# Folding inversion table for home use

## Who and why
People with stiff or tired backs want to stretch at home. They lie back on a padded bed, held by the ankles, and tip head-down under their own control.

## Goals
- One person gets on, turns over, comes back up and gets off without help.
- The user can limit how far it tips beforehand.
- One person folds it for storage without tools.

## Targets
- Volume: 10,000 a year.
- Users: 150 to 190 cm tall, up to 136 kg (300 lb). Height steps of 30 mm or less.
- Turns from a head-up rest to at least 80° head-down.
- Strength: at least 1.5 against yield, upright and inverted. Holds four times the heaviest user, hanging, without letting go; permanent bending is allowed.
- Must not tip over when that user stands on its foot end, at any setting.
- Ankle hold: adjusts by at least 35 mm, is worked without reaching down to the ankles, opens with 40 N or less, and never opens by itself under load.
- Shoulder room between the hand supports: at least 550 mm.
- Net mass: 40 kg or less, for two people to carry.
- Life: 30,000 turns.

## Where it must fit
- Floor area of the stand: 1.5 × 0.9 m at most.
- Turns fully over under a 2.4 m ceiling.
- The bed's head end stays at least 50 mm off the floor throughout the turn, and the tallest user's head must not touch the floor.
- Dry indoor rooms; sweat, and wiping with household cleaner.

## Maker
- A home-gym maker that works in steel tube and upholstery.
- No press above 160 t.
- All hot work ends before painting; final assembly uses hand tools only.

# The design

## What the user does to the structure

A 136 kg user weighs about 1,335 N. Two cases rule: hanging by the insteps, and standing with the whole weight on the footrest at the longest setting.

## Turning a person without a drive

**1. Balance the bed.** A motor or hand gear would stop anywhere, but it adds a drive that must hold a person. Instead, the pad's face hangs 88 mm behind the pivot axis, which puts the body's centre of mass close to it. Moving the arms then tips the bed, and gravity brings it back. The offset is fixed, so a heavy build makes the bed top-heavy. The pad must hang lower, so that a 136 kg user comes back up too; how far has to be worked out, and light users will tip less easily.

**2. Pivot height 972 mm.** The head end sweeps a radius of about 916 mm, which leaves 56 mm to the floor. At the longest setting and the loosest ankle notch, the ball on the ankle lever sweeps 1,150 mm, so the top of the swing is 2.1 m.

**3. One crossbar stops both ends.** The boom rests on its rubber bumper at 48.5° head-up; the bed's spine meets it from behind at 90° head-down. A strap between two eyes stops the bed earlier: 375, 470 or 565 mm gives 20, 40 or 60°.

With the user on the footrest, the bumper takes 1,335 × 707/495, about 1,907 N. Over 622 mm between the legs that is 296 Nm. A 28 × 3 mm tube (1,334 mm³) sees 222 MPa, so it is S355, with a factor of 1.6.

## A stand that folds and does not tip

**4. Rear legs carry the pivots.** If all four legs met at the pivot, the fold hinge and the bed's axle would want the same place. So the front legs butt on the rear legs, their axes crossing 111 mm down the leg from the pivot. The fold bolt sits at 178 mm and a removable detent pin locks the joint at 121 mm. Legs are 35 and 38 mm square, 1.5 mm wall, S235. They stand 660 mm apart, which leaves 628 mm between the foam grips.

**5. Toes.** At full extension the footrest lies 231 mm ahead of the front floor tube: 308 Nm of tipping, against roughly 135 Nm from the table's weight. It would go over. Two toes reach 200 mm forward. The user then tips with about 40 Nm, or 75 Nm on the footrest's front edge, against an estimated 200 Nm.

**6. Bent arms and a cross tube.** Hanging, each arm carries 667 N. At its root the lever is 175 mm in bending and 189 mm in torsion, together 160 Nm. A 30 × 2.5 mm tube (1,372 mm³) sees 116 MPa; in S355 it yields at three times the user. The arms run into a 36 × 2.8 mm cross tube, which passes through two gussets on the spine.

**7. Plain pivots.** Ball bearings would need truer alignment than welded frames give. Flanged acetal bushes run on 16 mm shoulder screws with 0.4 mm of play, so that the axles can tilt as the arms flex. One bush alone would see 667/(16 × 9.5) = 4.4 MPa.

## Fitting short and tall

**8. Slide the feet, not the pivot.** Movable pivots mean two joints to reset alike, and one can be missed. One boom in the spine does it with one latch. The centre of mass lies at about 0.56 of stature, so 150 to 190 cm needs 224 mm; I give 350 mm in 25 mm steps, for build, shoes and arm position.

**9. A pin carries, a knob steadies.** A friction clamp alone could slip. A 10 mm sprung plunger, rated for 6 kN, locks the boom, and a clamp knob takes up the play. A screw head in a 360 mm slot keeps the boom from falling out.

**10. Boom 32 × 32 × 3.5 mm, S355.** Standing at full extension puts 656 Nm on it at the bumper. Its 3,200 mm³ gives 205 MPa, a factor of 1.7. At least 400 mm stays in the 40 × 2 mm spine, whose mouth is doubled by a collar.

## Holding the ankles

**11. A long lever.** A sliding bar with a pin at the ankles is simpler but makes the user reach down to it. Locked, the lever's ball stands 0.4 to 0.8 m above the floor, depending on setting and notch; wide open at the longest setting it drops to 0.3 m. The pivot lies over the toes, so opening lifts the front cups off the insteps.

**12. A ratchet that load tightens.** A 6 mm cross pin drops into six notches of two hardened plates. The holding flanks are undercut by 4°, so ankle load on them draws the pin in; at the loosest notch the load pushes the lever shut instead. At the tightest notch the load passes 40 mm from the pivot: 53 Nm, or 1,440 N on the pin. The spring pushes with 0.35 N/mm × 62 mm = 22 N, rising to 25 N.

**13. Broad instep seats.** Each instep hangs on a curved nylon seat, 66 × 76 mm, under moulded foam. Met square, 667 N makes 0.13 MPa. The load leans, and I estimate up to about 0.3 MPa, close to where such foam gives way, so load tests must show whether it needs a denser foam or a wider seat.

## Making it at 10,000 a year

- **Tubes:** sawn, drilled or coped in jigs. Mostly stock sections.
- **Handrails and arms:** CNC bent, at two tube diameters of radius or more.
- **Plates:** flat blanks, pierced and blanked in one stroke. For the 5 mm board straps, 648 mm of cut × 5 × 320 N/mm² is about 106 t, within the 160 t press.
- **Frames:** MIG welded in jigs, then powder coated with threads masked. Pivot seats are drilled in line after welding.
- **Collar:** broached, to remove the inside seam.
- **Guides, slider, carriers:** injection moulded with 0.6° of draft. The short bushes are moulded without draft.
- **Cups:** integral-skin foam, one mould for heels and one for insteps.
- **Pad:** 12 mm plywood and 25 mm foam, routed; wipeable vinyl-coated knit, stapled.
- **Bought:** shoulder screws, plunger, detent pins, knobs, strap, plugs, caps and fasteners.

## Assembly

1. Weld and coat the frames; fit bushes, plugs, caps, grips and bumper.
2. Build the pad.
3. Join the two frames with hinge sleeves, bolts and detent pins.
4. Hold the bed frame between the legs, screw in the axles, then screw on the pad.
5. Fill the lever with its stem, pin and spring. Fit the heel rod in the boom, bolt on ratchet plates, lever and footrest, then fit the cups.
6. Slide in the boom; fit stop screw, guides, plunger and knob.
7. Bolt on the handrails and thread the strap.

## Check against the brief

| Target | Verdict |
|---|---|
| Height range, steps | Met by calculation: 350 mm, where 224 mm is needed, in steps of 25 mm, where 30 mm is allowed |
| 80° head-down | Met by the frame: 90°, or about 86° with the pad 40 mm lower and the pivot 60 mm higher. Whether light users still get to 80° on the lower pad is to be tested |
| 1.5 on yield | Met by hand sums: 1.6 at the crossbar, with 136 kg, and 355/230 = 1.54 on the footrest's front edge (222 × 732/707 = 230 MPa). The heavier foot end adds load there, which has to be worked out |
| Four times the user | Not shown as a whole. The plunger's rating is enough: 5,340 N and about 80 N of the boom's weight, together 5,420 N, against 6 kN; a 5 kN plunger would fall 420 N short. The arms reach 4 × 116 = 464 MPa, past their yield of 355 MPa. They will take a set, and need a thicker wall once the lower pad lengthens them; its size must come from a sum past yield. The legs hold only with some grip on the floor; how much is to be worked out too |
| No tipping | Met by estimate: at most 75 Nm against 200 Nm. But the front legs flex, and the rear feet may lift about 20 mm; if trials show that this unsettles the user, the front legs need a thicker wall |
| Ankle hold | Met but for reach: the gap between the cup rods closes by 41 mm over six notches (at least 35 mm asked); 22 to 25 N from the spring and up to 4 N from the stem's weight (at most 40 N allowed), once the lever is pushed shut to unload the pin; the undercut keeps load from opening it. Reach is missed: wide open at the longest setting, the ball is only 0.3 m above the floor, about level with the front cups. The lever must be longer and lean nearer the user at every notch, but open as wide as now, to let the feet in. With 150 mm and 20° more, the open ball would stand at about 0.5 m; reach, and room over the thighs, are to be tested |
| Shoulder room | Met: 628 mm, over the 550 mm asked |
| Mass | Met as drawn: 33.5 kg. All changes together must stay within the 6.5 kg left |
| Life | To be tested |
| Sweat and cleaner | To be tested on coating, cover and grips |
| Floor area | Met: 1,296 × 778 mm, within 1,500 × 900 mm |
| Ceiling | Met: 2.1 m, under 2.4 m |
| Head end off the floor | To be tested: 56 mm unloaded, but legs and arms flex by several millimetres under the heaviest user, which may use up the margin. The pivot must rise by at least that flex and what the lower pad takes, once worked out, and by no less than 1.5 times the pad's drop (1/cos 48.5°), or the boom would rest at another angle or nearer the floor |
| User's head | To be tested at the longest setting: I estimate 35 to 50 mm for 198 cm. Missed at the shortest: even with the strap at 60°, a 190 cm user's head would reach (972 − 35 − 80 + 350) × sin 60° = 1,045 mm below the 972 mm pivot. A catch must stop each turn at 40°, come free by hand only once the user has swung back off it, and reset as the bed comes up. This user's weight lies at least 224 mm past the pivot, too far for the arms to swing it back; the catch's form has to be worked out, and tested with smaller errors of setting too |
| Folding | No tools; tipping the table to fold it takes an estimated 180 N, to be tested |
| Hot work, hand tools | Met: all welding ends in step 1, before coating; the rest is screwed, glued, stapled or driven in by hand |

A weak spot I accept:
- The bed stays on, so the folded table is over 600 mm deep.
Two I don't accept. At full extension the boom's foot is about 45 mm off the floor, and roughly half that under the heaviest user, so it can trap toes as it swings down. The higher pivot adds 60 − 40 × cos 48.5°, about 33 mm; whether toes then have room must be settled before release, and if not, pivot and crossbar must both rise further. And at the three shortest settings the empty bed floats off its bumper unless the strap is drawn tight, and can swing as someone steps on. The foot end needs more weight, and more still once the pad hangs lower, to be worked out within what the other changes leave of the 6.5 kg. It also draws a light user's balance toward the feet, so the shortest setting must be checked again for 150 cm.

## Not yet fit to hang from

Five changes above aren't in the model that follows yet: the lower pad with its stronger arms, the higher pivot, the longer ankle lever, the catch and the heavier foot end. All five hold up its release.

design.py (build123d, millimetres) builds the pieces and their assembly, and ends with product, the parts list, where each made piece names the folder of its shop programs. Its other words: bodies: what moves as one, the first standing still; joins: how the copies of a body hold; joints: a tree, each at 0 in the pose drawn; after: joints that move first; holds_by: the pair that keeps a setting, or hand, or load; stops: copies that meet at the end of a range; springs: their two ends; order: each copy with the way it comes from, and how far; show: about six seconds of the product at work; comes_out: pulls right out; slings: cloth or cord fast to two bodies; carries: the load of its use; yearly: how many are made in a year; spec: the ratings, loads, sizes and flows of such a product. Part 1 of 2:

FILE: design.py
"""Folding inversion table: a padded bed swings on an A-frame, with a sliding boom and a lever ankle lock."""
from math import asin, atan2, cos, degrees, hypot, radians, sin, tan

from build123d import *


# Stand
LEG_X, LEG_ANGLE, PIVOT_Z, FRONT_Y = 330, 58, 972, -476
LEG, FRONT_LEG, LEG_WALL = 35, 38, 1.5  # the wider front legs give the hinges their play
WALL, CORNER = 2, 3  # of tubes that name no other
SLIP = 0.25  # a hole is so much wider than the tube or bar that goes through it
LEG_TOP, COPE = 24, 11  # the legs' ends, from the axes of pivot and floor tube
FLOOR_D, FLOOR_WALL, FLOOR_L, FLOOR_CAP = 38, 1.5, 770, 3
TOE_L = 200  # from the front floor tube's axis: the stand can't tip when the user stands on the footrest at the longest setting
BAND_X, BAND_W, BAND_T = -30, 38, 2
BAR_D, BAR_WALL, VENT, VENT_AT = 28, 3, 4, 260
BUMPER_D, BUMPER_L, BUMPER_SLIT = 34, 104, 14
PLATE_T, HEAVY_T = 3, 4
PIN_AT, HINGE_AT = 121, 178  # down the rear leg from the pivot
PIN_HOLE, PIN_ROOM = 8.4, 9.5  # the detent pin's ball catches behind the plate; the leg's hole takes up the weldments' scatter
M8_HOLE, M6_HOLE, WASHER_T = 8.5, 6.6, 1.6
SPACER_D, SPACER_WALL, SPACER_HOLE = 12, 1.8, 12.3  # M8 bolts clamp these, not the hollow tubes
SEAT_D, SEAT_L = 25, 44  # stands out of the leg by more than its weld
BUSH_D, BUSH_L, BUSH_FLANGE, BUSH_PLAY, BUSH_GRIP = 20, 8, (24, 1.5), 0.4, 0.1  # the play lets the axle tilt 0.5 degrees
AXLE_D, AXLE_L, AXLE_THREAD, AXLE_PILOT = 16, 60, 22, (16.1, 10)  # ISO 7379 shoulder screw

# Tether: from eye to eye, 375, 470 and 565 stop the bed at 20, 40 and 60 degrees head down; drawn tight, it parks the bed
EYE_WIRE, EYE_BEND, EYE_LEG, EYE_Y, EYE_OUT = 8, 10, 20, -210, 13
WEBBING, BUCKLE, BUCKLE_AT = (25, 1.2), (32, 44, 12), 45

# Handrails
RAIL_D, RAIL_WALL, GRIP_D, RAIL_AT = 25, 2, 32, 56
RAIL_PLATE, RAIL_BOLTS = (30, 82, 6), 54
RAIL_RUNS = [(42, 90, 50), (58, 170, 108), (217, 28, 108), (38, 0, 0)]  # straight, then bend angle and radius

# Bed: x across, y toward the head, z toward the user, from the pivot
TILT = 48.5
ARM_X, ARM_D, ARM_WALL, ARM_BEND, ARM_TOP = 260, 30, 2.5, 100, 25  # the arms pass the hinges' plates, pins and bolts by 25 or more
BOSS_D, BOSS_L = 22, 60
CROSS_D, CROSS_WALL, CROSS_L, ARM_IN = 36, 2.8, 310, 35  # cross tube and arms bear three times the rated user
SLEEVE, SLEEVE_Z, MOUTH, SLEEVE_END = 40, -151, -305, 580
COLLAR, COLLAR_WALL, COLLAR_CORNER, COLLAR_L = 45, 2.1, 5, 80  # doubles the sleeve's mouth, where boom and plunger bear
COLLAR_RAW_WALL = 2.3  # the bore is broached, which takes out the tube's seam and leaves 0.8 of play on the sleeve
GUSSET_L, GUSSET_RIM = 110, 9
STRAP, STRAP_YS, STRAP_HOLES = (280, 30, 5), (-110, 220, 550), 250
PLUNGER_Y, PLUNGER_BOSS_D, PLUNGER_HOLE, PLUNGER_THREAD, PLUNGER_LIFT = -270, 22, 16.5, 26, 10
PLUNGER_NOSE = 1.3  # stands into the sleeve, and keeps the guides there
CLAMP_Y, CLAMP_HOLE = -75, 10.5  # takes the collar of a DIN 929 M8 weld nut
GUIDE_L, GUIDE_T, GUIDE_PLAY, GUIDE_GAP, GUIDE_FLANGE = 55, 1.5, 0.25, 6, 2  # the sleeve's seam lies in the gap
SLIDER_HEAD, SLIDER_SHANK, SLIDER_WALL, SLIDER_PLAY, SEAM = 16, 26, 3, 0.35, (8, 1)
STOP_HEAD, STOP_SLOT, STOP_DOWN = 10, 12, 14  # an M6 socket screw in the boom runs in a slot of the sleeve
PAD_CORNERS = [(226, -178, 115), (226, 410, 450), (162, 615, 80), (208, 730, 180), (138, 900, 150)]  # x, y and radius, from foot to head
PAD_CROWN = (0, 908, 500)
BOARD_T, FOAM_T, COVER_T, WRAP, BOARD_EDGE, TEE_HOLE, STAPLES = 12, 25, 1, 22, 3, 8, 54
PAD_EDGE = 13
BACKING_T, BACKING_IN = 1.5, 6

# Boom
BOOM, BOOM_WALL, BOOM_CORNER, BOOM_FOOT, BOOM_TOP = 32, 3.5, 4, -836, 345
PITCH, SHORTER, LONGER, INDEX_HOLE = 25, 100, 250, 11  # balances users from under 147 to 198 cm
SCALE_W, SCALE_L, SCALE_T, TICK = 20, SHORTER + LONGER + 10, 0.5, (14, 3)
HEEL_Y, ROD_D, ROD_WALL, ROD_CAP = -665, 22, 2.5, 10
ROD_PIN, ROD_PIN_L = 5, 28  # keeps a cup on its rod, and stops its turning
FOOT_ARM, FOOT_ARM_WALL, FOOT_ARM_Y, FOOT_ARM_L, FOOT_ARM_ANGLE = 30, 2.5, -813, 147, 15
REST_AT, REST_BOLTS = 103, 36  # along the foot arm
REST, REST_CORNER, REST_L, BRACKET = (20, 60), 8, 364, (56, 28)
REST_WALL = 3  # its weight keeps the empty bed on the crossbar at all but the shortest settings
REST_PLAY = 0.4  # a side: the coated fork slips over the lock plates, and its bolts draw it up

# Ankle lock
LEVER_Y, LEVER_Z, LEVER_ANGLE = -803, 30, 18  # the pivot lies over the toes, so that opening lifts the cups off the insteps
LEVER_D, LEVER_TAIL, LEVER_L, HUB_D = 25, 24, 265, 16
POST, POST_COPE, POST_L, ROD_OFF = (20, 40), 8.5, 55, 32  # its ends and the rod, from the lever's axis
EAR, EAR_L, EAR_MITRE, HUB_OFF = (20, 30), 49, -25, 36  # its slanted end and the pivot, from the lever's axis
OPEN, SHUT, NOTCH_STEP, NOTCHES = -48, 21, 9, range(-3, 3)  # degrees and steps that the lever shuts
NOTCH_AT, TOOTH, UNDERCUT = 37, (-4, 2.5), 4  # up the lever; root and tip of a tooth from there; degrees
PLATE_NOSE, PLATE_THROAT, PLATE_BACK = (-13, 4), -60, -18  # from the pivot: the nose, where its underside ends; degrees to the sector's end
PLATE_FOOT, PLATE_NECK = (60, 26), (28, 40)  # along and across the foot arm
LOCK_PIN, LOCK_PIN_L, LOCK_PLAY, LIFT = 6, 40, 0.5, 8
STEM_D, STEM_FROM, STEM_TO, STEM_THREAD, STEM_RELIEF, STEM_HOLE = 14, 27, 329, 14, (7.8, 3), 5.97
CAP_D, CAP_H = 27, 3
RING_L, CAP_DEEP, CAP_SCREW, CAP_HOLE = 20, 12, 3, 3.4
SPRING_D, SPRING_WIRE, SPRING_COILS, SPRING_FREE = 19, 1.6, 36, 255
CUP_R, CUP_T, CUP_BACK = 59, 17, 16
HEEL_CUP = (118, 11, 184, 2.8)  # width, depth of the saddle, span in degrees, fullness of the outline
INSTEP_W, INSTEP_DIP, INSTEP_SPAN, INSTEP_T = 130, 23, 186, 19  # an oval pad, bent to a deep saddle
INSTEP_R, INSTEP_FLARE, INSTEP_ASIDE = 52, 8, -10  # radius at its throat, and how much more at its ends; its middle, from the rod
INSTEP_END = 156
CUP_TURNS = {"left heel": 24, "right heel": 34, "left instep": 64, "right instep": 42}  # degrees from the bed's front toward the head
PIN_TURNS, LUG_ANGLE, LUG_H = (90, 160), 55, 7  # a cup stops so far short of its pin, so that a hanging foot can't roll it away
RIM_R, RIM_W, RIM_FROM, RIB, CARRIER_D, CARRIER_IN = 48, 76, 18, 3.5, 32, 80
LOBE_R, LOBE_X, LOBE_Y, LOBE_CORNER, LOBE_RIB = 22, 11, -10, 18, -4  # the instep carrier's curved seat, on which the user hangs
O_RING, O_SEAT = (21.5, 2.5), (26.2, 6)  # bore and cord; diameter and depth, with room for the instep rod's weld
DRAFT, STRETCH = 0.6, 0.97  # of mouldings; the bore of a soft cap or grip, as a share of its tube

# Worked out
LEAN = radians(LEG_ANGLE)
FLOOR_Z = FLOOR_D / 2 + FLOOR_CAP
REAR_L = (PIVOT_Z - FLOOR_Z) / sin(LEAN)
REAR_Y = REAR_L * cos(LEAN)
APEX_L = (REAR_Y - FRONT_Y) / 2 / cos(LEAN)  # from either floor tube to where the legs' axes cross
APEX_ANGLE = 180 - 2 * LEG_ANGLE
FRONT_L = APEX_L - LEG / 2 / sin(radians(APEX_ANGLE))
HINGE_X = FRONT_LEG / 2 + PLATE_T
BAR_AT = ((SLEEVE_Z - (BOOM + BUMPER_D) / 2 + FRONT_Y * sin(radians(TILT)) + (PIVOT_Z - FLOOR_Z) * cos(radians(TILT)))
          / sin(radians(LEG_ANGLE - TILT)))  # the boom rests on the bumper
BAR_R = hypot(FRONT_Y + BAR_AT * cos(LEAN), PIVOT_Z - FLOOR_Z - BAR_AT * sin(LEAN))
INVERTED = 180 - degrees(asin(((BOOM + BUMPER_D) / 2 - SLEEVE_Z) / BAR_R) + asin(((SLEEVE + BUMPER_D) / 2 - SLEEVE_Z) / BAR_R))
EYE_X = (SLEEVE + EYE_WIRE) / 2
BOSS_X = LEG_X - (AXLE_L - AXLE_PILOT[1]) / 2
BOARD_Z = SLEEVE_Z + SLEEVE / 2 + STRAP[2]
COLLAR_X = SLEEVE / 2 + COLLAR_WALL  # the welding jig clamps the collar against the plunger's side
PLUNGER_BOSS = (PLUNGER_BOSS_D, PLUNGER_THREAD - COLLAR_WALL - WALL - PLUNGER_NOSE)
STOP_Y = BOOM_TOP - STOP_DOWN
SLOT_Y, SLOT_L = STOP_Y + (SHORTER - LONGER) / 2, SHORTER + LONGER + STOP_HEAD
SETTINGS = range(-SHORTER, LONGER + 1, PITCH)
TEE_NUTS = [(s * STRAP_HOLES / 2, y) for y in STRAP_YS for s in (-1, 1)]
RAIL_HOLES = (RAIL_AT - RAIL_BOLTS / 2, RAIL_AT + RAIL_BOLTS / 2)
FOOT_BOLTS = (REST_AT - REST_BOLTS / 2, REST_AT + REST_BOLTS / 2)
HUB_L = FOOT_ARM - 0.8
CHEEK_X = FOOT_ARM / 2 + PLATE_T
CUP_X = BOOM / 2 + 0.5 + CARRIER_IN
INSTEP_IN = CARRIER_IN + (BOOM - POST[0]) / 2
PIN_X = CUP_X + RIM_W / 2 + 0.5 + ROD_PIN / 2
HEEL_END = CUP_X + RIM_W / 2 + LUG_H + 1 + ROD_CAP
HANGER_Z = SLEEVE_Z - (SLEEVE + CROSS_D) / 2
LEVER_STOP = Vector(0, -(EAR[1] + SPACER_D) / 2 / cos(radians(SHUT - OPEN) / 2)).rotate(Axis.Z, -LEVER_ANGLE - (OPEN + SHUT) / 2)  # the ear meets it both ways
CAP_SCREW_AT = LEVER_L - CAP_DEEP / 2
SPRING_FROM = NOTCH_AT + LOCK_PIN / 2 + RING_L
SPRING_L = LEVER_L - CAP_DEEP - SPRING_FROM

UP, DOWN = (Align.CENTER, Align.CENTER, Align.MIN), (Align.CENTER, Align.CENTER, Align.MAX)
RIGHT, LEFT, FLIP, ACROSS = Rot(0, 90, 0), Rot(0, -90, 0), Rot(180, 0, 0), Plane.YZ.location
AHEAD, BEHIND = Rot(-90, 0, 0), Rot(90, 0, 0)  # z along +y, z along -y
SIDES = ((-1, LEFT), (1, RIGHT))
REAR = Pos(0, 0, PIVOT_Z) * Rot(-90 - LEG_ANGLE, 0, 0)  # z down the rear legs
FRONT = Pos(0, FRONT_Y, FLOOR_Z) * Rot(LEG_ANGLE - 90, 0, 0)  # z up the front legs
BED = Pos(0, 0, PIVOT_Z) * Rot(TILT, 0, 0)
SPINE = BED * Pos(0, 0, SLEEVE_Z)
FOOT_IN_BED = Pos(0, FOOT_ARM_Y, SLEEVE_Z + BOOM / 2) * Rot(FOOT_ARM_ANGLE, 0, 0)
FOOT = BED * FOOT_IN_BED
LOCK = BED * Pos(0, LEVER_Y, LEVER_Z)
LEVER = LOCK * Rot(-LEVER_ANGLE, 0, 0) * Pos(0, HUB_OFF, 0)
BAR = Pos((FRONT * Pos(0, 0, BAR_AT)).position) * Rot(TILT - INVERTED / 2, 0, 0)  # z halfway between where boom and sleeve land
EYES = (BAR * Pos(0, 0, BAR_D / 2 + EYE_OUT), SPINE * Pos(0, EYE_Y, -SLEEVE / 2 - EYE_OUT) * FLIP)
TETHER = Plane(EYES[1].position, x_dir=(1, 0, 0), z_dir=EYES[0].position - EYES[1].position).location  # z toward the crossbar, y to the front


# Sections and outlines that several pieces share
def box_section(w, h, wall=WALL, r=CORNER):
    with BuildSketch() as section:
        RectangleRounded(w, h, r)
        RectangleRounded(w - 2 * wall, h - 2 * wall, r - wall, mode=Mode.SUBTRACT)
    return section.sketch


def ring_section(d, wall=WALL):
    with BuildSketch() as section:
        Circle(d / 2)
        Circle(d / 2 - wall, mode=Mode.SUBTRACT)
    return section.sketch


def tube(section, start, end):
    with BuildPart() as length:
        with BuildSketch(Plane.XY.offset(start)):
            add(section)
        extrude(amount=end - start)
    return length.part


def bore(d, length=2 * FLOOR_D):
    """A cutter along x."""
    return Solid.make_cylinder(d / 2, length, Plane.YZ.offset(-length / 2))


def polar(r, angle):
    """A point at an angle from +y toward +x."""
    return r * sin(radians(angle)), r * cos(radians(angle))


def turned(*profile):
    with BuildPart() as part:
        with BuildSketch(Plane.XZ):
            Polygon(*profile, align=None)
        revolve(axis=Axis.Z)
    return part.part


# Stand
def make_rear_leg():
    with BuildPart() as leg:
        add(tube(box_section(LEG, LEG, LEG_WALL), -LEG_TOP, REAR_L - COPE))
        for z, d in ((0, SEAT_D + SLIP), (PIN_AT, PIN_ROOM), (HINGE_AT, SPACER_HOLE), (REAR_L, FLOOR_D)):
            with Locations((0, 0, z)):
                add(bore(d), mode=Mode.SUBTRACT)
        with Locations(*[Pos(0, LEG / 2, z) * AHEAD for z in RAIL_HOLES]):
            CounterBoreHole(M8_HOLE / 2, SPACER_HOLE / 2, LEG / 2)  # the crush tube passes one wall
    return leg.part


def make_front_leg():
    with BuildPart() as leg:
        add(tube(box_section(FRONT_LEG, FRONT_LEG, LEG_WALL), COPE, APEX_L + LEG))
        add(bore(FLOOR_D), mode=Mode.SUBTRACT)
        split(bisect_by=Plane(Pos(0, 0, FRONT_L) * Rot(APEX_ANGLE - 90, 0, 0)), keep=Keep.BOTTOM)  # butts on the rear leg
    return leg.part


def make_floor_tube():
    return tube(ring_section(FLOOR_D, FLOOR_WALL), -FLOOR_L / 2, FLOOR_L / 2)


def make_toe():
    """Coped to the front floor tube, ahead of a leg."""
    with BuildPart() as toe:
        add(tube(ring_section(FLOOR_D, FLOOR_WALL), COPE, TOE_L))
        add(bore(FLOOR_D), mode=Mode.SUBTRACT)
    return toe.part


def make_crossbar():
    with BuildPart() as bar:
        add(tube(ring_section(BAR_D, BAR_WALL), FRONT_LEG / 2 - LEG_X, LEG_X - FRONT_LEG / 2))
        with Locations((BAR_D / 2, 0, VENT_AT)):
            add(bore(VENT, BAR_D / 2), mode=Mode.SUBTRACT)  # weld vent
        with Locations((-BAR_D / 2, 0, -EYE_X), (-BAR_D / 2, 0, EYE_X)):
            add(bore(EYE_WIRE + SLIP, BAR_D / 2), mode=Mode.SUBTRACT)  # for the tether's eye
    return bar.part


def bumper_section():
    """Slit, so that it goes on after coating; the tether's eye stands in the slit."""
    with BuildSketch() as section:
        add(ring_section(BUMPER_D, (BUMPER_D - BAR_D) / 2))
        Rectangle(BUMPER_D, BUMPER_SLIT, align=(Align.MAX, Align.CENTER), mode=Mode.SUBTRACT)
    return section.sketch


def make_bumper():
    return tube(bumper_section(), -BUMPER_L / 2, BUMPER_L / 2)


def make_tether_eye():
    """One stands in the crossbar, one sits astride the sleeve."""
    foot = -EYE_BEND - EYE_LEG
    with BuildLine() as path:
        FilletPolyline((-EYE_X, 0, foot), (-EYE_X, 0, 0), (EYE_X, 0, 0), (EYE_X, 0, foot), radius=EYE_BEND)
    return swept(Circle(EYE_WIRE / 2), path.wire())


def make_hinge_plate():
    top, bottom, edge, reach = PIN_AT - 16, HINGE_AT + 27, LEG / 2 - 1, 66
    toe = Vector(polar(reach, APEX_ANGLE)) + Vector(0, REAR_L - APEX_L)
    half = Vector(polar(LEG / 2 - 5, APEX_ANGLE + 90))
    with BuildPart() as plate:
        with BuildSketch() as outline:
            Polygon((-edge, top), (edge, top), toe + half, toe - half, (edge, bottom), (-edge, bottom), align=None)
            fillet(outline.vertices(), 5)
            for y, d in ((PIN_AT, PIN_HOLE), (HINGE_AT, SPACER_HOLE)):
                with Locations((0, y)):
                    Circle(d / 2, mode=Mode.SUBTRACT)
        extrude(amount=PLATE_T)
    return plate.part


def make_pivot_seat():
    return tube(ring_section(SEAT_D, (SEAT_D - BUSH_D) / 2), -SEAT_L / 2, SEAT_L / 2)


def make_bush():
    inner, outer, (flange, thick) = (AXLE_D + BUSH_PLAY) / 2, (BUSH_D + BUSH_GRIP) / 2, BUSH_FLANGE
    with BuildPart() as bush:
        add(turned((inner, -BUSH_L), (outer, -BUSH_L), (outer, 0), (flange / 2, 0), (flange / 2, thick), (inner, thick)))
        chamfer(bush.edges().group_by(Axis.Z)[0].sort_by(SortBy.RADIUS)[-1], 0.6)
    return bush.part


def make_crush_tube():
    return tube(ring_section(SPACER_D, SPACER_WALL), LEG_WALL - LEG / 2, LEG / 2)


def make_hinge_sleeve():
    """The hinge's pin: it goes in last, through both plates and the rear leg."""
    return tube(ring_section(SPACER_D, SPACER_WALL), -HINGE_X, HINGE_X)


def rail_path():
    with BuildLine() as path:
        at, heading = Vector(0, 0), Vector(1, 0)
        for straight, angle, radius in RAIL_RUNS:
            at = Line(at, at + heading * straight) @ 1
            if angle:
                arc = JernArc(at, heading, radius, -angle)
                at, heading = arc @ 1, arc % 1
    return path.wire()


def swept(section, path):
    with BuildPart() as part:
        with BuildSketch(Plane(path @ 0, z_dir=path % 0)):
            add(section)
        sweep(path=path)
    return part.part


def make_handrail():
    return swept(ring_section(RAIL_D, RAIL_WALL), rail_path())


def make_grip():
    """Soft, it stretches on."""
    return swept(ring_section(GRIP_D, (GRIP_D - STRETCH * RAIL_D) / 2), Wire(rail_path().order_edges()[2:]))


def make_rail_plate():
    with BuildPart() as plate:
        Box(*RAIL_PLATE, align=UP)
        fillet(plate.edges().filter_by(Axis.Z), 6)
        with GridLocations(0, RAIL_BOLTS, 1, 2):
            Hole(M8_HOLE / 2)
    return plate.part


# Bed
def make_sleeve():
    """Along z; its +y side is the back."""
    with BuildPart() as sleeve:
        add(tube(box_section(SLEEVE, SLEEVE), MOUTH, SLEEVE_END))
        with Locations((SLEEVE / 2, 0, PLUNGER_Y)):
            add(bore(PLUNGER_HOLE, 4 * WALL), mode=Mode.SUBTRACT)
        with Locations(Pos(0, SLEEVE / 2, CLAMP_Y) * Rot(0, 0, 90)):
            add(bore(CLAMP_HOLE, 4 * WALL), mode=Mode.SUBTRACT)
        with BuildSketch(Plane.YZ):
            with Locations((0, SLOT_Y)):
                SlotOverall(SLOT_L, STOP_SLOT, rotation=90)  # its ends stop the boom
        extrude(amount=-SLEEVE, mode=Mode.SUBTRACT)
    return sleeve.part


def make_collar():
    with BuildPart() as collar:
        add(tube(box_section(COLLAR, COLLAR, COLLAR_WALL, COLLAR_CORNER), MOUTH, MOUTH + COLLAR_L))
        with Locations((COLLAR / 2, 0, PLUNGER_Y)):
            add(bore(PLUNGER_HOLE, 4 * WALL), mode=Mode.SUBTRACT)
    return collar.part


def make_hanger():
    """A pivot arm; its tail is welded into the cross tube."""
    with BuildLine() as path:
        FilletPolyline((ARM_X, 0, ARM_TOP), (ARM_X, 0, HANGER_Z), (CROSS_L / 2 - ARM_IN, 0, HANGER_Z), radius=ARM_BEND)
    with BuildPart() as hanger:
        add(swept(ring_section(ARM_D, ARM_WALL), path.wire()))
        add(bore(BOSS_D + SLIP, 2 * LEG_X), mode=Mode.SUBTRACT)
    return hanger.part


def make_cross_tube():
    return tube(ring_section(CROSS_D, CROSS_WALL), -CROSS_L / 2, CROSS_L / 2)

def make_gusset():
    """Lies on the sleeve's side; the cross tube runs through it and is welded all round."""
    side, top, bottom = CROSS_D / 2 + 8, CROSS_D / 2 + SLEEVE - 12, -CROSS_D / 2 - GUSSET_RIM
    with BuildPart() as gusset:
        with BuildSketch() as outline:
            right = [(CROSS_D / 2, bottom), (GUSSET_L / 2, side), (GUSSET_L / 2, top)]
            Polygon(*right, *[(-x, y) for x, y in reversed(right)], align=None)
            fillet(outline.vertices(), 5)
            Circle((CROSS_D + SLIP) / 2, mode=Mode.SUBTRACT)
        extrude(amount=HEAVY_T)
    return gusset.part


def make_axle_boss():
    with BuildPart() as boss:
        Cylinder(BOSS_D / 2, BOSS_L, align=DOWN)
        chamfer(boss.edges().sort_by(Axis.Z)[-1], 0.5)
        Hole(AXLE_PILOT[0] / 2, AXLE_PILOT[1])  # leads the axle's shoulder
        Hole(6, AXLE_PILOT[1] + AXLE_THREAD)  # M12
        Hole(5.1, AXLE_PILOT[1] + AXLE_THREAD + 6)
    return boss.part


def make_plunger_boss():
    with BuildPart() as boss:
        Cylinder(PLUNGER_BOSS[0] / 2, PLUNGER_BOSS[1], align=DOWN)
        Hole(8)  # M16 x 1.5
    return boss.part


def make_board_strap():
    with BuildPart() as strap:
        Box(*STRAP, align=UP)
        fillet(strap.edges().filter_by(Axis.Z), 8)
        with GridLocations(STRAP_HOLES, 0, 2, 1):
            Hole(M6_HOLE / 2)
    return strap.part

def make_guide():
    """Half of the flanged bush in the sleeve's mouth, with a notch for the plunger's nose."""
    inner, outer = BOOM / 2 + GUIDE_PLAY, BOOM / 2 + GUIDE_PLAY + GUIDE_T
    parting = Plane((0, GUIDE_GAP / 2, 0), x_dir=(1, 0, 0), z_dir=(0, 1, 0))
    with BuildPart() as room:
        with BuildSketch(parting):
            Rectangle(2 * (inner + inner * tan(radians(DRAFT))), 3 * GUIDE_L)
        extrude(amount=inner - GUIDE_GAP / 2, taper=DRAFT)
        fillet(room.edges().group_by(Axis.Y)[-1].filter_by(Axis.Z), BOOM_CORNER)
        with Locations((0, inner, 0)):
            Box(SCALE_W + 1, 2 * SCALE_T + 0.2, 3 * GUIDE_L)  # the scale passes here
    with BuildPart() as guide:
        with BuildSketch(parting):
            with Locations((0, 1 - GUIDE_L / 2)):
                Rectangle(2 * outer, GUIDE_L)
        extrude(amount=outer - GUIDE_GAP / 2, taper=DRAFT)
        fillet(guide.edges().group_by(Axis.Y)[-1].filter_by(Axis.Z), 2)
        with BuildSketch(parting):
            Rectangle(SLEEVE, GUIDE_FLANGE, align=(Align.CENTER, Align.MIN))
        extrude(amount=(SLEEVE - GUIDE_GAP) / 2, taper=DRAFT)
        add(room.part, mode=Mode.SUBTRACT)
        with Locations((0, 0, PLUNGER_Y - MOUTH)):
            add(bore(PLUNGER_HOLE), mode=Mode.SUBTRACT)
    return guide.part


def pad_outline(inset):
    corners = [*PAD_CORNERS, PAD_CROWN, *[(-x, y, r) for x, y, r in reversed(PAD_CORNERS)]]
    with BuildSketch() as outline:
        Polygon(*[(x, y) for x, y, _ in corners], align=None)
        for x, y, radius in corners:
            fillet(outline.vertices().sort_by_distance((x, y, 0))[0], radius)
        if inset:
            offset(amount=-inset)
    return outline.sketch


def pad_shape(inset):
    """The upholstered pad, less a skin."""
    with BuildPart() as pad:
        add(tube(pad_outline(inset), inset - COVER_T, BOARD_T + FOAM_T + COVER_T - inset))
        fillet(pad.edges().group_by(Axis.Z)[-1], PAD_EDGE - inset)
        fillet(pad.edges().group_by(Axis.Z)[0], BOARD_EDGE + COVER_T - inset)
    return pad.part


def make_board():
    with BuildPart() as board:
        add(tube(pad_outline(COVER_T), 0, BOARD_T))
        fillet(board.edges().group_by(Axis.Z)[0], BOARD_EDGE)
        with Locations(*TEE_NUTS):
            Hole(TEE_HOLE / 2)
    return board.part


def make_foam():
    with BuildPart() as foam:
        add(tube(pad_outline(COVER_T), BOARD_T, BOARD_T + FOAM_T))
        fillet(foam.edges().group_by(Axis.Z)[-1], PAD_EDGE - COVER_T)
    return foam.part


def make_cover():
    with BuildPart() as cover:
        add(pad_shape(0))
        add(pad_shape(COVER_T), mode=Mode.SUBTRACT)
        add(tube(pad_outline(WRAP), -2 * COVER_T, BOARD_T), mode=Mode.SUBTRACT)  # the hem is stapled behind the board
    return cover.part


def make_backing():
    """Covers the board, the hem and its staples; the straps lie in its windows."""
    with BuildPart() as backing:
        with BuildSketch():
            add(pad_outline(BACKING_IN))
            with Locations(*[(0, y) for y in STRAP_YS]):
                RectangleRounded(STRAP[0] + 2, STRAP[1] + 2, 8, mode=Mode.SUBTRACT)
        extrude(amount=BACKING_T)
    return backing.part


# Boom
def make_boom():
    """Along z; its -y side is the front."""
    with BuildPart() as boom:
        add(tube(box_section(BOOM, BOOM, BOOM_WALL, BOOM_CORNER), BOOM_FOOT, BOOM_TOP))
        with Locations(*[(BOOM / 2, 0, PLUNGER_Y + out) for out in SETTINGS]):
            add(bore(INDEX_HOLE, 4 * WALL), mode=Mode.SUBTRACT)
        with Locations((-BOOM / 2, 0, STOP_Y)):
            add(bore(6, 4 * WALL), mode=Mode.SUBTRACT)  # M6 for the stop screw
        with Locations((0, 0, HEEL_Y)):
            add(bore(ROD_D + SLIP), mode=Mode.SUBTRACT)
            add(bore(M6_HOLE), rotation=(0, 0, 90), mode=Mode.SUBTRACT)
    return boom.part


def make_scale():
    """Each setting shows one more tick at the sleeve's mouth; the ticks are cut through to the silver boom."""
    with BuildPart() as strip:
        with BuildSketch():
            with Locations((0, (LONGER - SHORTER) / 2)):
                RectangleRounded(SCALE_W, SCALE_L, 2)
            with Locations(*[(0, out) for out in SETTINGS]):
                SlotOverall(*TICK, mode=Mode.SUBTRACT)
        extrude(amount=SCALE_T)
    return strip.part


def slider_blank():
    """A hollow head runs in the sleeve, a hollow shank sits in the boom; grooves pass the tubes' seams."""
    with BuildPart() as slider:
        for room, length, floor in ((SLEEVE - 2 * WALL, SLIDER_HEAD, SLIDER_WALL), (BOOM - 2 * BOOM_WALL, -SLIDER_SHANK, 0)):
            side = room - 2 * SLIDER_PLAY
            with BuildSketch():
                RectangleRounded(side, side, SLIDER_WALL)
                with PolarLocations(side / 2, 4):
                    Rectangle(2 * SEAM[1], SEAM[0], mode=Mode.SUBTRACT)
            extrude(amount=abs(length), dir=(0, 0, length), taper=DRAFT)
            with BuildSketch(Plane.XY.offset(length)):
                RectangleRounded(side - 2 * SLIDER_WALL, side - 2 * SLIDER_WALL, 1.5)
            extrude(amount=abs(length) - floor, dir=(0, 0, -length), taper=DRAFT, mode=Mode.SUBTRACT)
    return slider.part


def make_slider():
    """Plugs the boom's inner end, where the stop screw holds it."""
    with BuildPart() as slider:
        add(slider_blank())
        with Locations((0, 0, -STOP_DOWN)):
            add(bore(M6_HOLE), mode=Mode.SUBTRACT)
    return slider.part


def make_foot_arm():
    with BuildPart() as arm:
        add(tube(box_section(FOOT_ARM, FOOT_ARM, FOOT_ARM_WALL), -FOOT_ARM, FOOT_ARM_L))
        split(bisect_by=Plane(Rot(-FOOT_ARM_ANGLE, 0, 0)))
        with Locations(*[(0, 0, z) for z in FOOT_BOLTS]):
            add(bore(SPACER_HOLE), mode=Mode.SUBTRACT)
    return arm.part


def make_spacer():
    """Clamped between the lock plates: two lie in the foot arm, the lever turns on the third and stops on the fourth."""
    return tube(ring_section(SPACER_D, SPACER_WALL), -FOOT_ARM / 2, FOOT_ARM / 2)


def make_footrest():
    return tube(box_section(*REST, REST_WALL, REST_CORNER), -REST_L / 2, REST_L / 2)


def make_rest_bracket():
    with BuildPart() as bracket:
        with BuildSketch() as outline:
            with Locations((-FOOT_ARM / 2, 0)):
                Rectangle(BRACKET[1], BRACKET[0], align=(Align.MIN, Align.CENTER))
            fillet(outline.vertices().group_by(Axis.X)[-1], 9)
            fillet(outline.vertices().group_by(Axis.X)[0], 2)
            with GridLocations(0, REST_BOLTS, 1, 2):
                Circle(M8_HOLE / 2, mode=Mode.SUBTRACT)
        extrude(amount=PLATE_T)
    return bracket.part


def cup_rod(end):
    with BuildPart() as rod:
        add(tube(ring_section(ROD_D, ROD_WALL), -end, end))
        with Locations((0, 0, -PIN_X), (0, 0, PIN_X)):
            add(bore(ROD_PIN), rotation=(0, 0, 90), mode=Mode.SUBTRACT)
    return rod.part


def make_instep_rod():
    return cup_rod(INSTEP_END)


def make_heel_rod():
    with BuildPart() as rod:
        add(cup_rod(HEEL_END))
        add(bore(M6_HOLE), mode=Mode.SUBTRACT)
    return rod.part


# Ankle lock
def on_foot_arm(along, above):
    """A point of the foot arm, seen from the lever's pivot."""
    p = (FOOT_IN_BED * Pos(0, above, along)).position
    return p.Y - LEVER_Y, p.Z - LEVER_Z


def tooth(notch):
    """Tip and root of a holding flank, seen from the lever's pivot; it is undercut, so that the load draws the lock pin in."""
    flank = HUB_OFF - (LOCK_PIN + LOCK_PLAY) / 2
    return [Vector(flank + up * tan(radians(UNDERCUT)), NOTCH_AT + up).rotate(Axis.Z, -LEVER_ANGLE - notch * NOTCH_STEP) for up in reversed(TOOTH)]


def make_lock_plate():
    """A small ratchet sector on a neck, held by the footrest's bolts; the lock pin clicks over its teeth as the lever shuts."""
    tips, roots = zip(*[tooth(notch) for notch in range(NOTCHES[0] - 1, NOTCHES[-1] + 2)])
    start, toe, half = REST_AT - PLATE_FOOT[0] / 2, REST_AT + PLATE_FOOT[0] / 2, PLATE_FOOT[1] / 2
    back = [polar(tips[0].length, 90 - PLATE_BACK), *[on_foot_arm(*p) for p in ((start, PLATE_NECK[1]), (start, -half), (toe, -half), (toe, half))]]
    throat = [on_foot_arm(start + PLATE_NECK[0], half), (PLATE_NOSE[0], PLATE_THROAT)]
    with BuildPart() as plate:
        with BuildSketch() as outline:
            with BuildLine():
                Polyline(*back, *throat, PLATE_NOSE, roots[0], *[p for pair in zip(tips[1:-1], roots[1:-1]) for p in pair], tips[-1])
                RadiusArc(tips[-1], back[0], tips[0].length)
            make_face()
            for points, radius in (([*back, roots[0]], 8), (throat, 4), ([PLATE_NOSE], 20), (roots[1:-1], 1.5), (tips[1:], 0.6)):
                fillet([outline.vertices().sort_by_distance(Vector(p))[0] for p in points], radius)
            with Locations((0, 0), LEVER_STOP, *[on_foot_arm(z, 0) for z in FOOT_BOLTS]):
                Circle(M8_HOLE / 2, mode=Mode.SUBTRACT)
        extrude(amount=PLATE_T)
    return plate.part


def make_lever():
    with BuildPart() as lever:
        add(tube(ring_section(LEVER_D), -LEVER_TAIL, LEVER_L))
        with Locations((0, 0, CAP_SCREW_AT)):
            add(bore(CAP_SCREW), mode=Mode.SUBTRACT)  # M3
        with BuildSketch(Plane.YZ):
            with Locations((0, NOTCH_AT + LIFT / 2)):
                SlotOverall(LIFT + LOCK_PIN, LOCK_PIN + LOCK_PLAY, rotation=90)  # guides and stops the lock pin
        extrude(amount=LEVER_D, both=True, mode=Mode.SUBTRACT)
    return lever.part


def make_lever_hub():
    return tube(ring_section(HUB_D, (HUB_D - SPACER_HOLE) / 2), -HUB_L / 2, HUB_L / 2)


def saddle(section, length, hole_at, d):
    """A short tube that stands on the lever, and carries a round tube across it."""
    with BuildPart() as stub:
        add(tube(box_section(*section), POST_COPE, length))
        add(bore(LEVER_D), rotation=(0, 0, 90), mode=Mode.SUBTRACT)
        with Locations((0, 0, hole_at)):
            add(bore(d + SLIP), mode=Mode.SUBTRACT)
    return stub.part


def make_post():
    return saddle(POST, POST_L, ROD_OFF, ROD_D)


def make_lever_ear():
    with BuildPart() as ear:
        add(saddle(EAR, EAR_L + EAR[1], HUB_OFF, HUB_D))
        split(bisect_by=Plane(Pos(0, 0, EAR_L) * Rot(EAR_MITRE, 0, 0)), keep=Keep.BOTTOM)  # its long side meets the stop
    return ear.part


def make_stem():
    neck, start, tip = STEM_RELIEF[0] / 2, STEM_TO + STEM_RELIEF[1], STEM_TO + STEM_THREAD
    with BuildPart() as stem:
        add(turned((0, STEM_FROM), (STEM_D / 2, STEM_FROM), (STEM_D / 2, STEM_TO), (neck, STEM_TO), (neck, start),
                   (5, start), (5, tip), (0, tip)))  # M10 for the ball knob, with its relief
        chamfer(stem.edges().filter_by(GeomType.CIRCLE).sort_by(Axis.Z)[-1], 1)
        with Locations((0, 0, NOTCH_AT)):
            add(bore(STEM_HOLE), mode=Mode.SUBTRACT)
    return stem.part


def make_stem_ring():
    """Centres the stem in the lever and seats the spring."""
    inner, outer, lean = STEM_D / 2 + 0.1, LEVER_D / 2 - WALL - 0.2, RING_L * tan(radians(DRAFT))
    return turned((inner, 0), (outer, 0), (outer - lean, RING_L), (inner + lean, RING_L))


def cap_blank():
    inner, spigot, lean = STEM_D / 2 + 0.15, LEVER_D / 2 - WALL - 0.05, tan(radians(DRAFT))
    with BuildPart() as cap:
        add(turned((inner + CAP_DEEP * lean, -CAP_DEEP), (spigot - CAP_DEEP * lean, -CAP_DEEP), (spigot, 0), (CAP_D / 2, 0),
                   (CAP_D / 2 - CAP_H * lean, CAP_H), (inner + CAP_H * lean, CAP_H), (inner, 0)))
        fillet(cap.edges().group_by(Axis.Z)[-1].sort_by(SortBy.RADIUS)[-1], 1)
    return cap.part


def make_lever_cap():
    with BuildPart() as cap:
        add(cap_blank())
        with Locations((0, 0, -CAP_DEEP / 2)):
            add(bore(CAP_HOLE), mode=Mode.SUBTRACT)  # two screws' tips take the spring's push
    return cap.part


def make_spring():
    return tube(ring_section(SPRING_D, SPRING_WIRE), 0, SPRING_L)


def rim_outline(outer, inner, start=RIM_FROM):
    with BuildSketch() as outline:
        with Locations((0, -CUP_BACK)):
            add(ring_section(2 * outer, outer - inner))
        split(bisect_by=Plane.XZ.offset(CUP_BACK - start), keep=Keep.BOTTOM)
    return outline.sketch


def on_hub(seat, reach):
    """Puts a cup's seat, which faces +y, on a hub that reaches in to the boom or the post."""
    lean, waist, hub, end = tan(radians(DRAFT)), ROD_D / 2 + 0.15, CARRIER_D / 2, RIM_W / 2 + LUG_H
    apex = Vector(0, ROD_PIN / 2 / sin(radians(LUG_ANGLE)))
    with BuildPart() as carrier:
        add(turned((0, -reach), (hub - reach * lean, -reach), (hub, 0), (hub - end * lean, end), (0, end)))
        with BuildSketch(Plane.XY.offset(end)):
            Circle(CARRIER_D)
            Polygon(apex, *[apex + Vector(polar(2 * CARRIER_D, s * LUG_ANGLE)) for s in (1, -1)], align=None, mode=Mode.SUBTRACT)
        extrude(amount=-LUG_H, taper=DRAFT, mode=Mode.SUBTRACT)  # leaves the lug that meets the rod's pin
        add(seat)
        add(turned((0, -reach), (waist + reach * lean, -reach), (waist, 0), (waist + end * lean, end), (0, end)), mode=Mode.SUBTRACT)
        with Locations(Pos(0, 0, -reach) * FLIP):
            Hole(O_SEAT[0] / 2, O_SEAT[1])  # a friction ring keeps the cup as it is turned; the rod presses it home
    return carrier.part


def make_carrier():
    """Three ribs and a curved rim under a heel cup."""
    with BuildPart() as seat:
        extrude(rim_outline(RIM_R, RIM_R - RIB), amount=RIM_W / 2, both=True, taper=DRAFT)
        for angle in (-50, 0, 50):
            tip = Vector(polar(RIM_R - RIB / 2, angle)) - Vector(0, CUP_BACK)
            with BuildSketch(Plane((0, 0, 0), x_dir=tip)):
                Rectangle(tip.length, RIB, align=(Align.MIN, Align.CENTER))
            extrude(amount=RIM_W / 2 - 2, both=True, taper=DRAFT)
    return on_hub(seat.part, CARRIER_IN)


def within_oval():
    """Rounds the instep seat's corners, so that they stay under the oval pad."""
    with BuildPart() as room:
        with BuildSketch(Plane.YZ):
            with Locations((LOBE_Y, 0)):
                RectangleRounded(INSTEP_W, RIM_W, LOBE_CORNER, align=(Align.MIN, Align.CENTER))
        extrude(amount=INSTEP_W, both=True)
    return room.part


def make_instep_carrier():
    """The hub's crown and a ribbed lobe on each side make one broad seat, which spreads the hanging load over the foam."""
    with BuildPart() as seat:
        for s in (-1, 1):
            with BuildSketch():
                with Locations((s * LOBE_X, LOBE_Y + CUP_BACK)):
                    add(rim_outline(LOBE_R, LOBE_R - RIB, 0))
            extrude(amount=RIM_W / 2, both=True, taper=DRAFT)
        with BuildSketch():
            with Locations((0, LOBE_RIB)):
                Rectangle(2 * (LOBE_X + LOBE_R - RIB + 1), RIB)
        extrude(amount=RIM_W / 2 - 2, both=True, taper=DRAFT)
        add(within_oval(), mode=Mode.INTERSECT)
    return on_hub(seat.part, INSTEP_IN)


def across_cup(angle, aside=0):
    """A plane through the cups' centre of curvature: x outward, y along the rod."""
    return Plane((aside, -CUP_BACK, 0), x_dir=polar(1, angle), z_dir=polar(1, angle + 90))


def heel_section(part, width, dip, span, full):
    """Across the saddle, at a part (-1 to 1) of its span; the rim is rounded all round."""
    half, thick = width / 2 * (1 - abs(part) ** full) ** (1 / full), CUP_T * (1 - part ** 16 / 3)
    across = [(half * cos(radians(angle)), sin(radians(angle)) ** 0.5) for angle in range(0, 181, 15)]
    with BuildSketch(across_cup(part * span / 2)) as section:
        with BuildLine():
            for side in (1, -1):
                points = [(CUP_R - CUP_T / 2 + dip * (2 * z / width) ** 2 + side * round(swell, 6) * thick / 2, z) for z, swell in across]
                add(Edge.make_spline(points, [Vector(side, 0) * thick / 3, Vector(-side, 0) * thick / 3], parameters=list(range(len(points))), scale=False))
        make_face()
    return section.sketch


def instep_rows():
    """From end to end of the saddle: a plane, the wall's thickness, and its middle line by lip, throat and lip."""
    for part in (sin(radians(angle)) for angle in range(-85, 86, 10)):
        oval, thick = (1 - part ** 2) ** 0.5, INSTEP_T * (1 - part ** 16) ** 0.5
        throat, half = INSTEP_R - INSTEP_T / 2 + INSTEP_FLARE * part ** 2, (INSTEP_W * oval - thick) / 2
        lip = throat + INSTEP_DIP * oval ** 4 + 0.1
        yield across_cup(part * INSTEP_SPAN / 2, INSTEP_ASIDE), thick, [(lip, -half), (throat, 0), (lip, half)]


def make_heel_cup():
    with BuildPart() as cup:
        loft([heel_section(sin(radians(angle)), *HEEL_CUP) for angle in range(-80, 81, 10)])
        extrude(rim_outline(CUP_R - 3, RIM_R - RIB), amount=RIM_W / 2, both=True)  # fills the saddle out to the carrier's seat
        with BuildSketch():
            with Locations((0, -CUP_BACK)):
                Circle(RIM_R)
        extrude(amount=RIM_W / 2 + 1, both=True, taper=DRAFT, mode=Mode.SUBTRACT)
    return cup.part


def make_instep_cup():
    with BuildPart() as fill:
        with Locations((INSTEP_ASIDE, -CUP_BACK)):
            Cylinder(INSTEP_R - INSTEP_T / 3, INSTEP_W)
        add(within_oval(), mode=Mode.INTERSECT)
    with BuildPart() as cup:
        for plane, thick, middle in instep_rows():
            with BuildSketch(plane):
                SlotArc(Edge.make_three_point_arc(*middle), thick)
        loft()
        add(fill.part)  # fills the saddle down to the carrier's seat
        for x, y, radius in ((0, 0, CARRIER_D / 2), (-LOBE_X, LOBE_Y, LOBE_R), (LOBE_X, LOBE_Y, LOBE_R)):
            with BuildSketch():
                with Locations((x, y)):
                    Circle(radius)
            extrude(amount=RIM_W / 2 + 1, both=True, taper=DRAFT, mode=Mode.SUBTRACT)
    return cup.part


# Bought parts
def make_screw(d, length):
    """ISO 7380."""
    head, high, key = {6: (10.5, 3.3, 4), 8: (14, 4.4, 5)}[d]
    with BuildPart() as screw:
        with BuildSketch(Plane.XZ):
            with BuildLine():
                Polyline((0.36 * d, high), (0, high), (0, -length), (d / 2, -length), (d / 2, 0), (head / 2, 0), (head / 2, 0.15 * high))
                RadiusArc((head / 2, 0.15 * high), (0.36 * d, high), -0.6 * head)
            make_face()
        revolve(axis=Axis.Z)
        with BuildSketch(Plane.XY.offset(high)):
            RegularPolygon(key / 2, 6, major_radius=False)
        extrude(amount=-0.6 * high, mode=Mode.SUBTRACT)
    return screw.part


def make_stop_screw():
    """ISO 4762 M6 x 10."""
    with BuildPart() as screw:
        add(turned((0, -10), (3, -10), (3, 0), (STOP_HEAD / 2, 0), (STOP_HEAD / 2, 6), (0, 6)))
        with BuildSketch(Plane.XY.offset(6)):
            RegularPolygon(2.5, 6, major_radius=False)
        extrude(amount=-3.3, mode=Mode.SUBTRACT)
    return screw.part


def make_cap_screw():
    """ISO 7045 M3 x 4."""
    with BuildPart() as screw:
        add(turned((0, -4), (CAP_SCREW / 2, -4), (CAP_SCREW / 2, 0), (2.8, 0), (2.8, 2.4), (0, 2.4)))
        fillet(screw.edges().filter_by(GeomType.CIRCLE).sort_by(Axis.Z)[-1], 1.3)
        with Locations(*[Pos(0, 0, 2.4) * Rot(0, 0, angle) for angle in (0, 90)]):
            Box(2.8, 0.6, 1.4, align=DOWN, mode=Mode.SUBTRACT)
    return screw.part

def make_nut(d, flats, hexagon, high):
    with BuildPart() as nut:
        with BuildSketch():
            RegularPolygon(flats / 2, 6, major_radius=False)
        extrude(amount=hexagon)
        Cylinder(0.45 * flats, high, align=UP)
        Hole(d / 2)
    return nut.part


def make_weld_nut():
    with BuildPart() as nut:
        add(make_nut(8, 14, 6.5, 6.5))
        add(tube(ring_section(CLAMP_HOLE - 0.2, 1.15), -0.9, 0))
    return nut.part


def make_tether():
    """A loop through both eyes, drawn tight and as one with its cam buckle; its spare end is left out."""
    span = (EYES[0].position - EYES[1].position).length
    with BuildPart() as loop:
        with BuildSketch(Plane.YZ):
            with Locations((0, span / 2)):
                SlotCenterToCenter(span, EYE_WIRE + 2 * WEBBING[1], rotation=90)
                SlotCenterToCenter(span, EYE_WIRE, rotation=90, mode=Mode.SUBTRACT)
        extrude(amount=WEBBING[0] / 2, both=True)
        with BuildSketch(Plane.YZ):
            with Locations((-(EYE_WIRE + BUCKLE[2]) / 2, BUCKLE_AT)):
                RectangleRounded(BUCKLE[2], BUCKLE[1], 2.5)
        extrude(amount=BUCKLE[0] / 2, both=True)
    return loop.part

def make_plug(w, h=None, r=CORNER, wall=WALL, deep=10):
    """For the end of a square or round tube; its ribs are drawn pressed to the bore."""
    def outline(inset):
        with BuildSketch() as sketch:
            RectangleRounded(w - 2 * inset, h - 2 * inset, max(r - inset, 0.5)) if h else Circle(w / 2 - inset)
        return sketch.sketch

    with BuildPart() as plug:
        add(tube(outline(0), 0, 4))
        fillet(plug.edges().group_by(Axis.Z)[-1], 1.5)
        add(tube(outline(wall + 1.2), -deep, 0))
        with Locations(*[(0, 0, -deep * k / 3) for k in (1, 2, 3)]):
            add(tube(outline(wall - 0.02), 0, 0.9))
        add(tube(outline(wall + 2.8), -deep, 0), mode=Mode.SUBTRACT)
    return plug.part


def make_cap(d, skin, deep, edge):
    with BuildPart() as cap:
        with Locations((0, 0, -deep)):
            Cylinder(d / 2 + skin, deep + 4, align=UP)
        fillet(cap.edges().group_by(Axis.Z)[-1], edge)
        Cylinder(STRETCH * d / 2, deep, align=DOWN, mode=Mode.SUBTRACT)  # soft, it stretches on
    return cap.part


def make_axle():
    with BuildPart() as axle:
        add(turned((0, -18), (6, -18), (6, -4), (4.8, -4), (4.8, 0), (AXLE_D / 2, 0), (AXLE_D / 2, AXLE_L), (12, AXLE_L), (12, AXLE_L + 10), (0, AXLE_L + 10)))
        with BuildSketch(Plane.XY.offset(AXLE_L + 10)):
            RegularPolygon(4, 6, major_radius=False)
        extrude(amount=-6.6, mode=Mode.SUBTRACT)
    return axle.part


def make_detent_pin():
    """A stock detent pin 8 x 45; its sprung ball is drawn pressed in, and its ring lying fast."""
    with BuildPart() as pin:
        add(turned((0, -53.5), (2.8, -53.5), (4, -52.3), (4, 0), (6, 0), (6, 2.5), (0, 2.5)))
        Box(4, 7, 11.5, align=UP)
        with Locations((0, 11.6, 8.6)):
            Torus(11.6, 0.9)  # pull ring
    return pin.part


def make_lock_pin():
    """ISO 8734."""
    with BuildPart() as pin:
        add(turned((0, 0), (LOCK_PIN / 2 - 0.32, 0), (LOCK_PIN / 2, 1.2), (LOCK_PIN / 2, LOCK_PIN_L), (0, LOCK_PIN_L)))
        fillet(pin.edges().sort_by(Axis.Z)[-1], 0.48)
    return pin.part


def make_spring_pin(d, length):
    """ISO 8752, as fitted."""
    with BuildPart() as pin:
        add(tube(ring_section(d, d / 5), -length, 0))
        with Locations((0, d / 2, 0)):
            Box(d / 8, d, length, align=DOWN, mode=Mode.SUBTRACT)
    return pin.part


def make_plunger_body():
    with BuildPart() as body:
        Cylinder(8, PLUNGER_THREAD, align=DOWN)
        with BuildSketch():
            RegularPolygon(9.5, 6, major_radius=False)
        extrude(amount=8)
        Hole(5.03)
    return body.part


def make_plunger_pin():
    tip = -PLUNGER_THREAD - PLUNGER_LIFT
    with BuildPart() as pin:
        add(turned((0, tip), (4.2, tip), (5, tip + 0.8), (5, 8.3), (9, 8.3), (9, 21), (14, 25), (14, 34), (0, 34)))
        fillet(pin.edges().filter_by(GeomType.CIRCLE).sort_by(Axis.Z)[-1], 4)
    return pin.part


def make_star_knob():
    with BuildPart() as knob:
        with BuildSketch(Plane.XY.offset(13)) as star:
            Circle(20)
            with PolarLocations(22.4, 7):
                Circle(6, mode=Mode.SUBTRACT)
            fillet(star.vertices(), 2.4)
        extrude(amount=13)
        Cylinder(7, 13, align=UP)
        Cylinder(4, 20, align=DOWN)
    return knob.part


def make_ball():
    """Drawn as one with its brass insert."""
    with BuildPart() as ball:
        with Locations((0, 0, 13)):
            Sphere(16)
        split(bisect_by=Plane.XY)
        Cylinder(5, 15, align=UP, mode=Mode.SUBTRACT)
    return ball.part


def make_tee_nut():
    """Its prongs, which hold it in the wood, are left out, and its barrel is drawn as wide as the hole."""
    return turned((3, -7.7), (TEE_HOLE / 2, -7.7), (TEE_HOLE / 2, 0), (9.5, 0), (9.5, 1.3), (3, 1.3))


def make_staple():
    with BuildPart() as staple:
        with Locations((0, 0, 0.65)):
            Box(12.8, 0.95, 10, align=DOWN)
        Box(11.5, 0.95, 10, align=DOWN, mode=Mode.SUBTRACT)
    return staple.part


if __name__ == "__main__":
    rear_leg, front_leg, floor_tube, hinge_plate, seat = make_rear_leg(), make_front_leg(), make_floor_tube(), make_hinge_plate(), make_pivot_seat()
    handrail, grip, rail_plate, gusset, hanger, eye = make_handrail(), make_grip(), make_rail_plate(), make_gusset(), make_hanger(), make_tether_eye()
    axle_boss, strap, guide, bracket, lock_plate = make_axle_boss(), make_board_strap(), make_guide(), make_rest_bracket(), make_lock_plate()
    carrier, instep_carrier, heel_cup, instep_cup = make_carrier(), make_instep_carrier(), make_heel_cup(), make_instep_cup()
    bush, axle, detent_pin, toe = make_bush(), make_axle(), make_detent_pin(), make_toe()
    m8x60, m8x55, m8x50, m6x16, m8_nut = make_screw(8, 60), make_screw(8, 55), make_screw(8, 50), make_screw(6, 16), make_nut(8, 13, 6.8, 9.2)
    washer, tee_nut, staple, crush_tube = tube(ring_section(16, 3.8), 0, WASHER_T), make_tee_nut(), make_staple(), make_crush_tube()
    hinge_sleeve, spacer, rod_pin = make_hinge_sleeve(), make_spacer(), make_spring_pin(ROD_PIN, ROD_PIN_L)
    cap_screw, o_ring = make_cap_screw(), Torus(sum(O_RING) / 2, O_RING[1] / 2)
    leg_plug, arm_plug = make_plug(LEG, LEG, wall=LEG_WALL), make_plug(ARM_D, wall=ARM_WALL, deep=13)
    rail_plug, rest_plug = make_plug(RAIL_D, wall=RAIL_WALL), make_plug(*REST, REST_CORNER, REST_WALL)
    floor_cap, axle_cap, rod_cap = make_cap(FLOOR_D, FLOOR_CAP, 30, 3), make_cap(24, 1, 9, 4), make_cap(ROD_D, 2, ROD_CAP, 4)

    floors = [FRONT, REAR * Pos(0, 0, REAR_L)]
    toes = [Pos(s * LEG_X, FRONT_Y, FLOOR_Z) * BEHIND for s in (-1, 1)]
    floor_ends = [place * Pos(s * FLOOR_L / 2, 0, 0) * way for place in floors for s, way in SIDES] + [place * Pos(0, 0, TOE_L) for place in toes]
    hinges = [REAR * Pos(s * LEG_X, 0, HINGE_AT) * way for s, way in SIDES]
    rails = [REAR * Pos(s * LEG_X, LEG / 2 + RAIL_PLATE[2], RAIL_AT) * ACROSS for s in (-1, 1)]
    rail_bolts = [REAR * Pos(s * LEG_X, 0, z) for s in (-1, 1) for z in RAIL_HOLES]
    rail_end = Plane(rail_path() @ 1, z_dir=rail_path() % 1).location
    pad = BED * Pos(0, 0, BOARD_Z)
    hem = pad_outline(WRAP - 8).wire()
    foot_bolts = [(FOOT * Pos(0, 0, z), CHEEK_X + REST_PLAY + PLATE_T) for z in FOOT_BOLTS]
    lock_bolts = [(LOCK * Pos(0, p.X, p.Y), CHEEK_X) for p in (Vector(), LEVER_STOP)]
    rest = FOOT * Pos(0, -(FOOT_ARM + REST[0]) / 2, REST_AT)
    rods = [SPINE * Pos(0, HEEL_Y, 0), Pos((LEVER * Pos(0, ROD_OFF, 0)).position) * Rot(TILT, 0, 0)]
    pinned = [rod * Rot(90 - turn, 0, 0) for rod, turn in zip(rods, PIN_TURNS)]
    cup_seats = [(rod * Pos(s * CUP_X, 0, 0), way) for rod in rods for s, way in SIDES]
    cups = [(place * Rot(90 - turn, 0, 0), way) for (place, way), turn in zip(cup_seats, CUP_TURNS.values())]
    plunger = SPINE * Pos(COLLAR_X + PLUNGER_BOSS[1], PLUNGER_Y, 0) * RIGHT

    assembly = Compound(children=[
        *[REAR * Pos(s * LEG_X, 0, 0) * rear_leg for s in (-1, 1)],  # Rear leg
        *[FRONT * Pos(s * LEG_X, 0, 0) * front_leg for s in (-1, 1)],  # Front leg
        *[place * RIGHT * floor_tube for place in floors],  # Floor tube
        *[place * toe for place in toes],  # Toe
        *[place * floor_cap for place in floor_ends],  # Floor cap
        FRONT * Pos(BAND_X, 0, 0) * RIGHT * tube(ring_section(FLOOR_D + 2 * BAND_T, BAND_T), -BAND_W / 2, BAND_W / 2),  # Floor band-1
        BAR * RIGHT * make_crossbar(),  # Crossbar-1
        BAR * RIGHT * make_bumper(),  # Bumper-1
        *[place * eye for place in EYES],  # Tether eye
        TETHER * make_tether(),  # Tether-1
        *[REAR * Pos(s * LEG_X + x, 0, 0) * ACROSS * hinge_plate for s in (-1, 1) for x in (-HINGE_X, FRONT_LEG / 2)],  # Hinge plate
        *[place * hinge_sleeve for place in hinges],  # Hinge sleeve
        *[place * Pos(0, 0, z) * washer for place in hinges for z in (HINGE_X, -HINGE_X - WASHER_T)],  # Hinge washer
        *[place * Pos(0, 0, HINGE_X + WASHER_T) * m8x60 for place in hinges],  # Hinge bolt
        *[place * Pos(0, 0, -HINGE_X - WASHER_T) * FLIP * m8_nut for place in hinges],  # Hinge nut
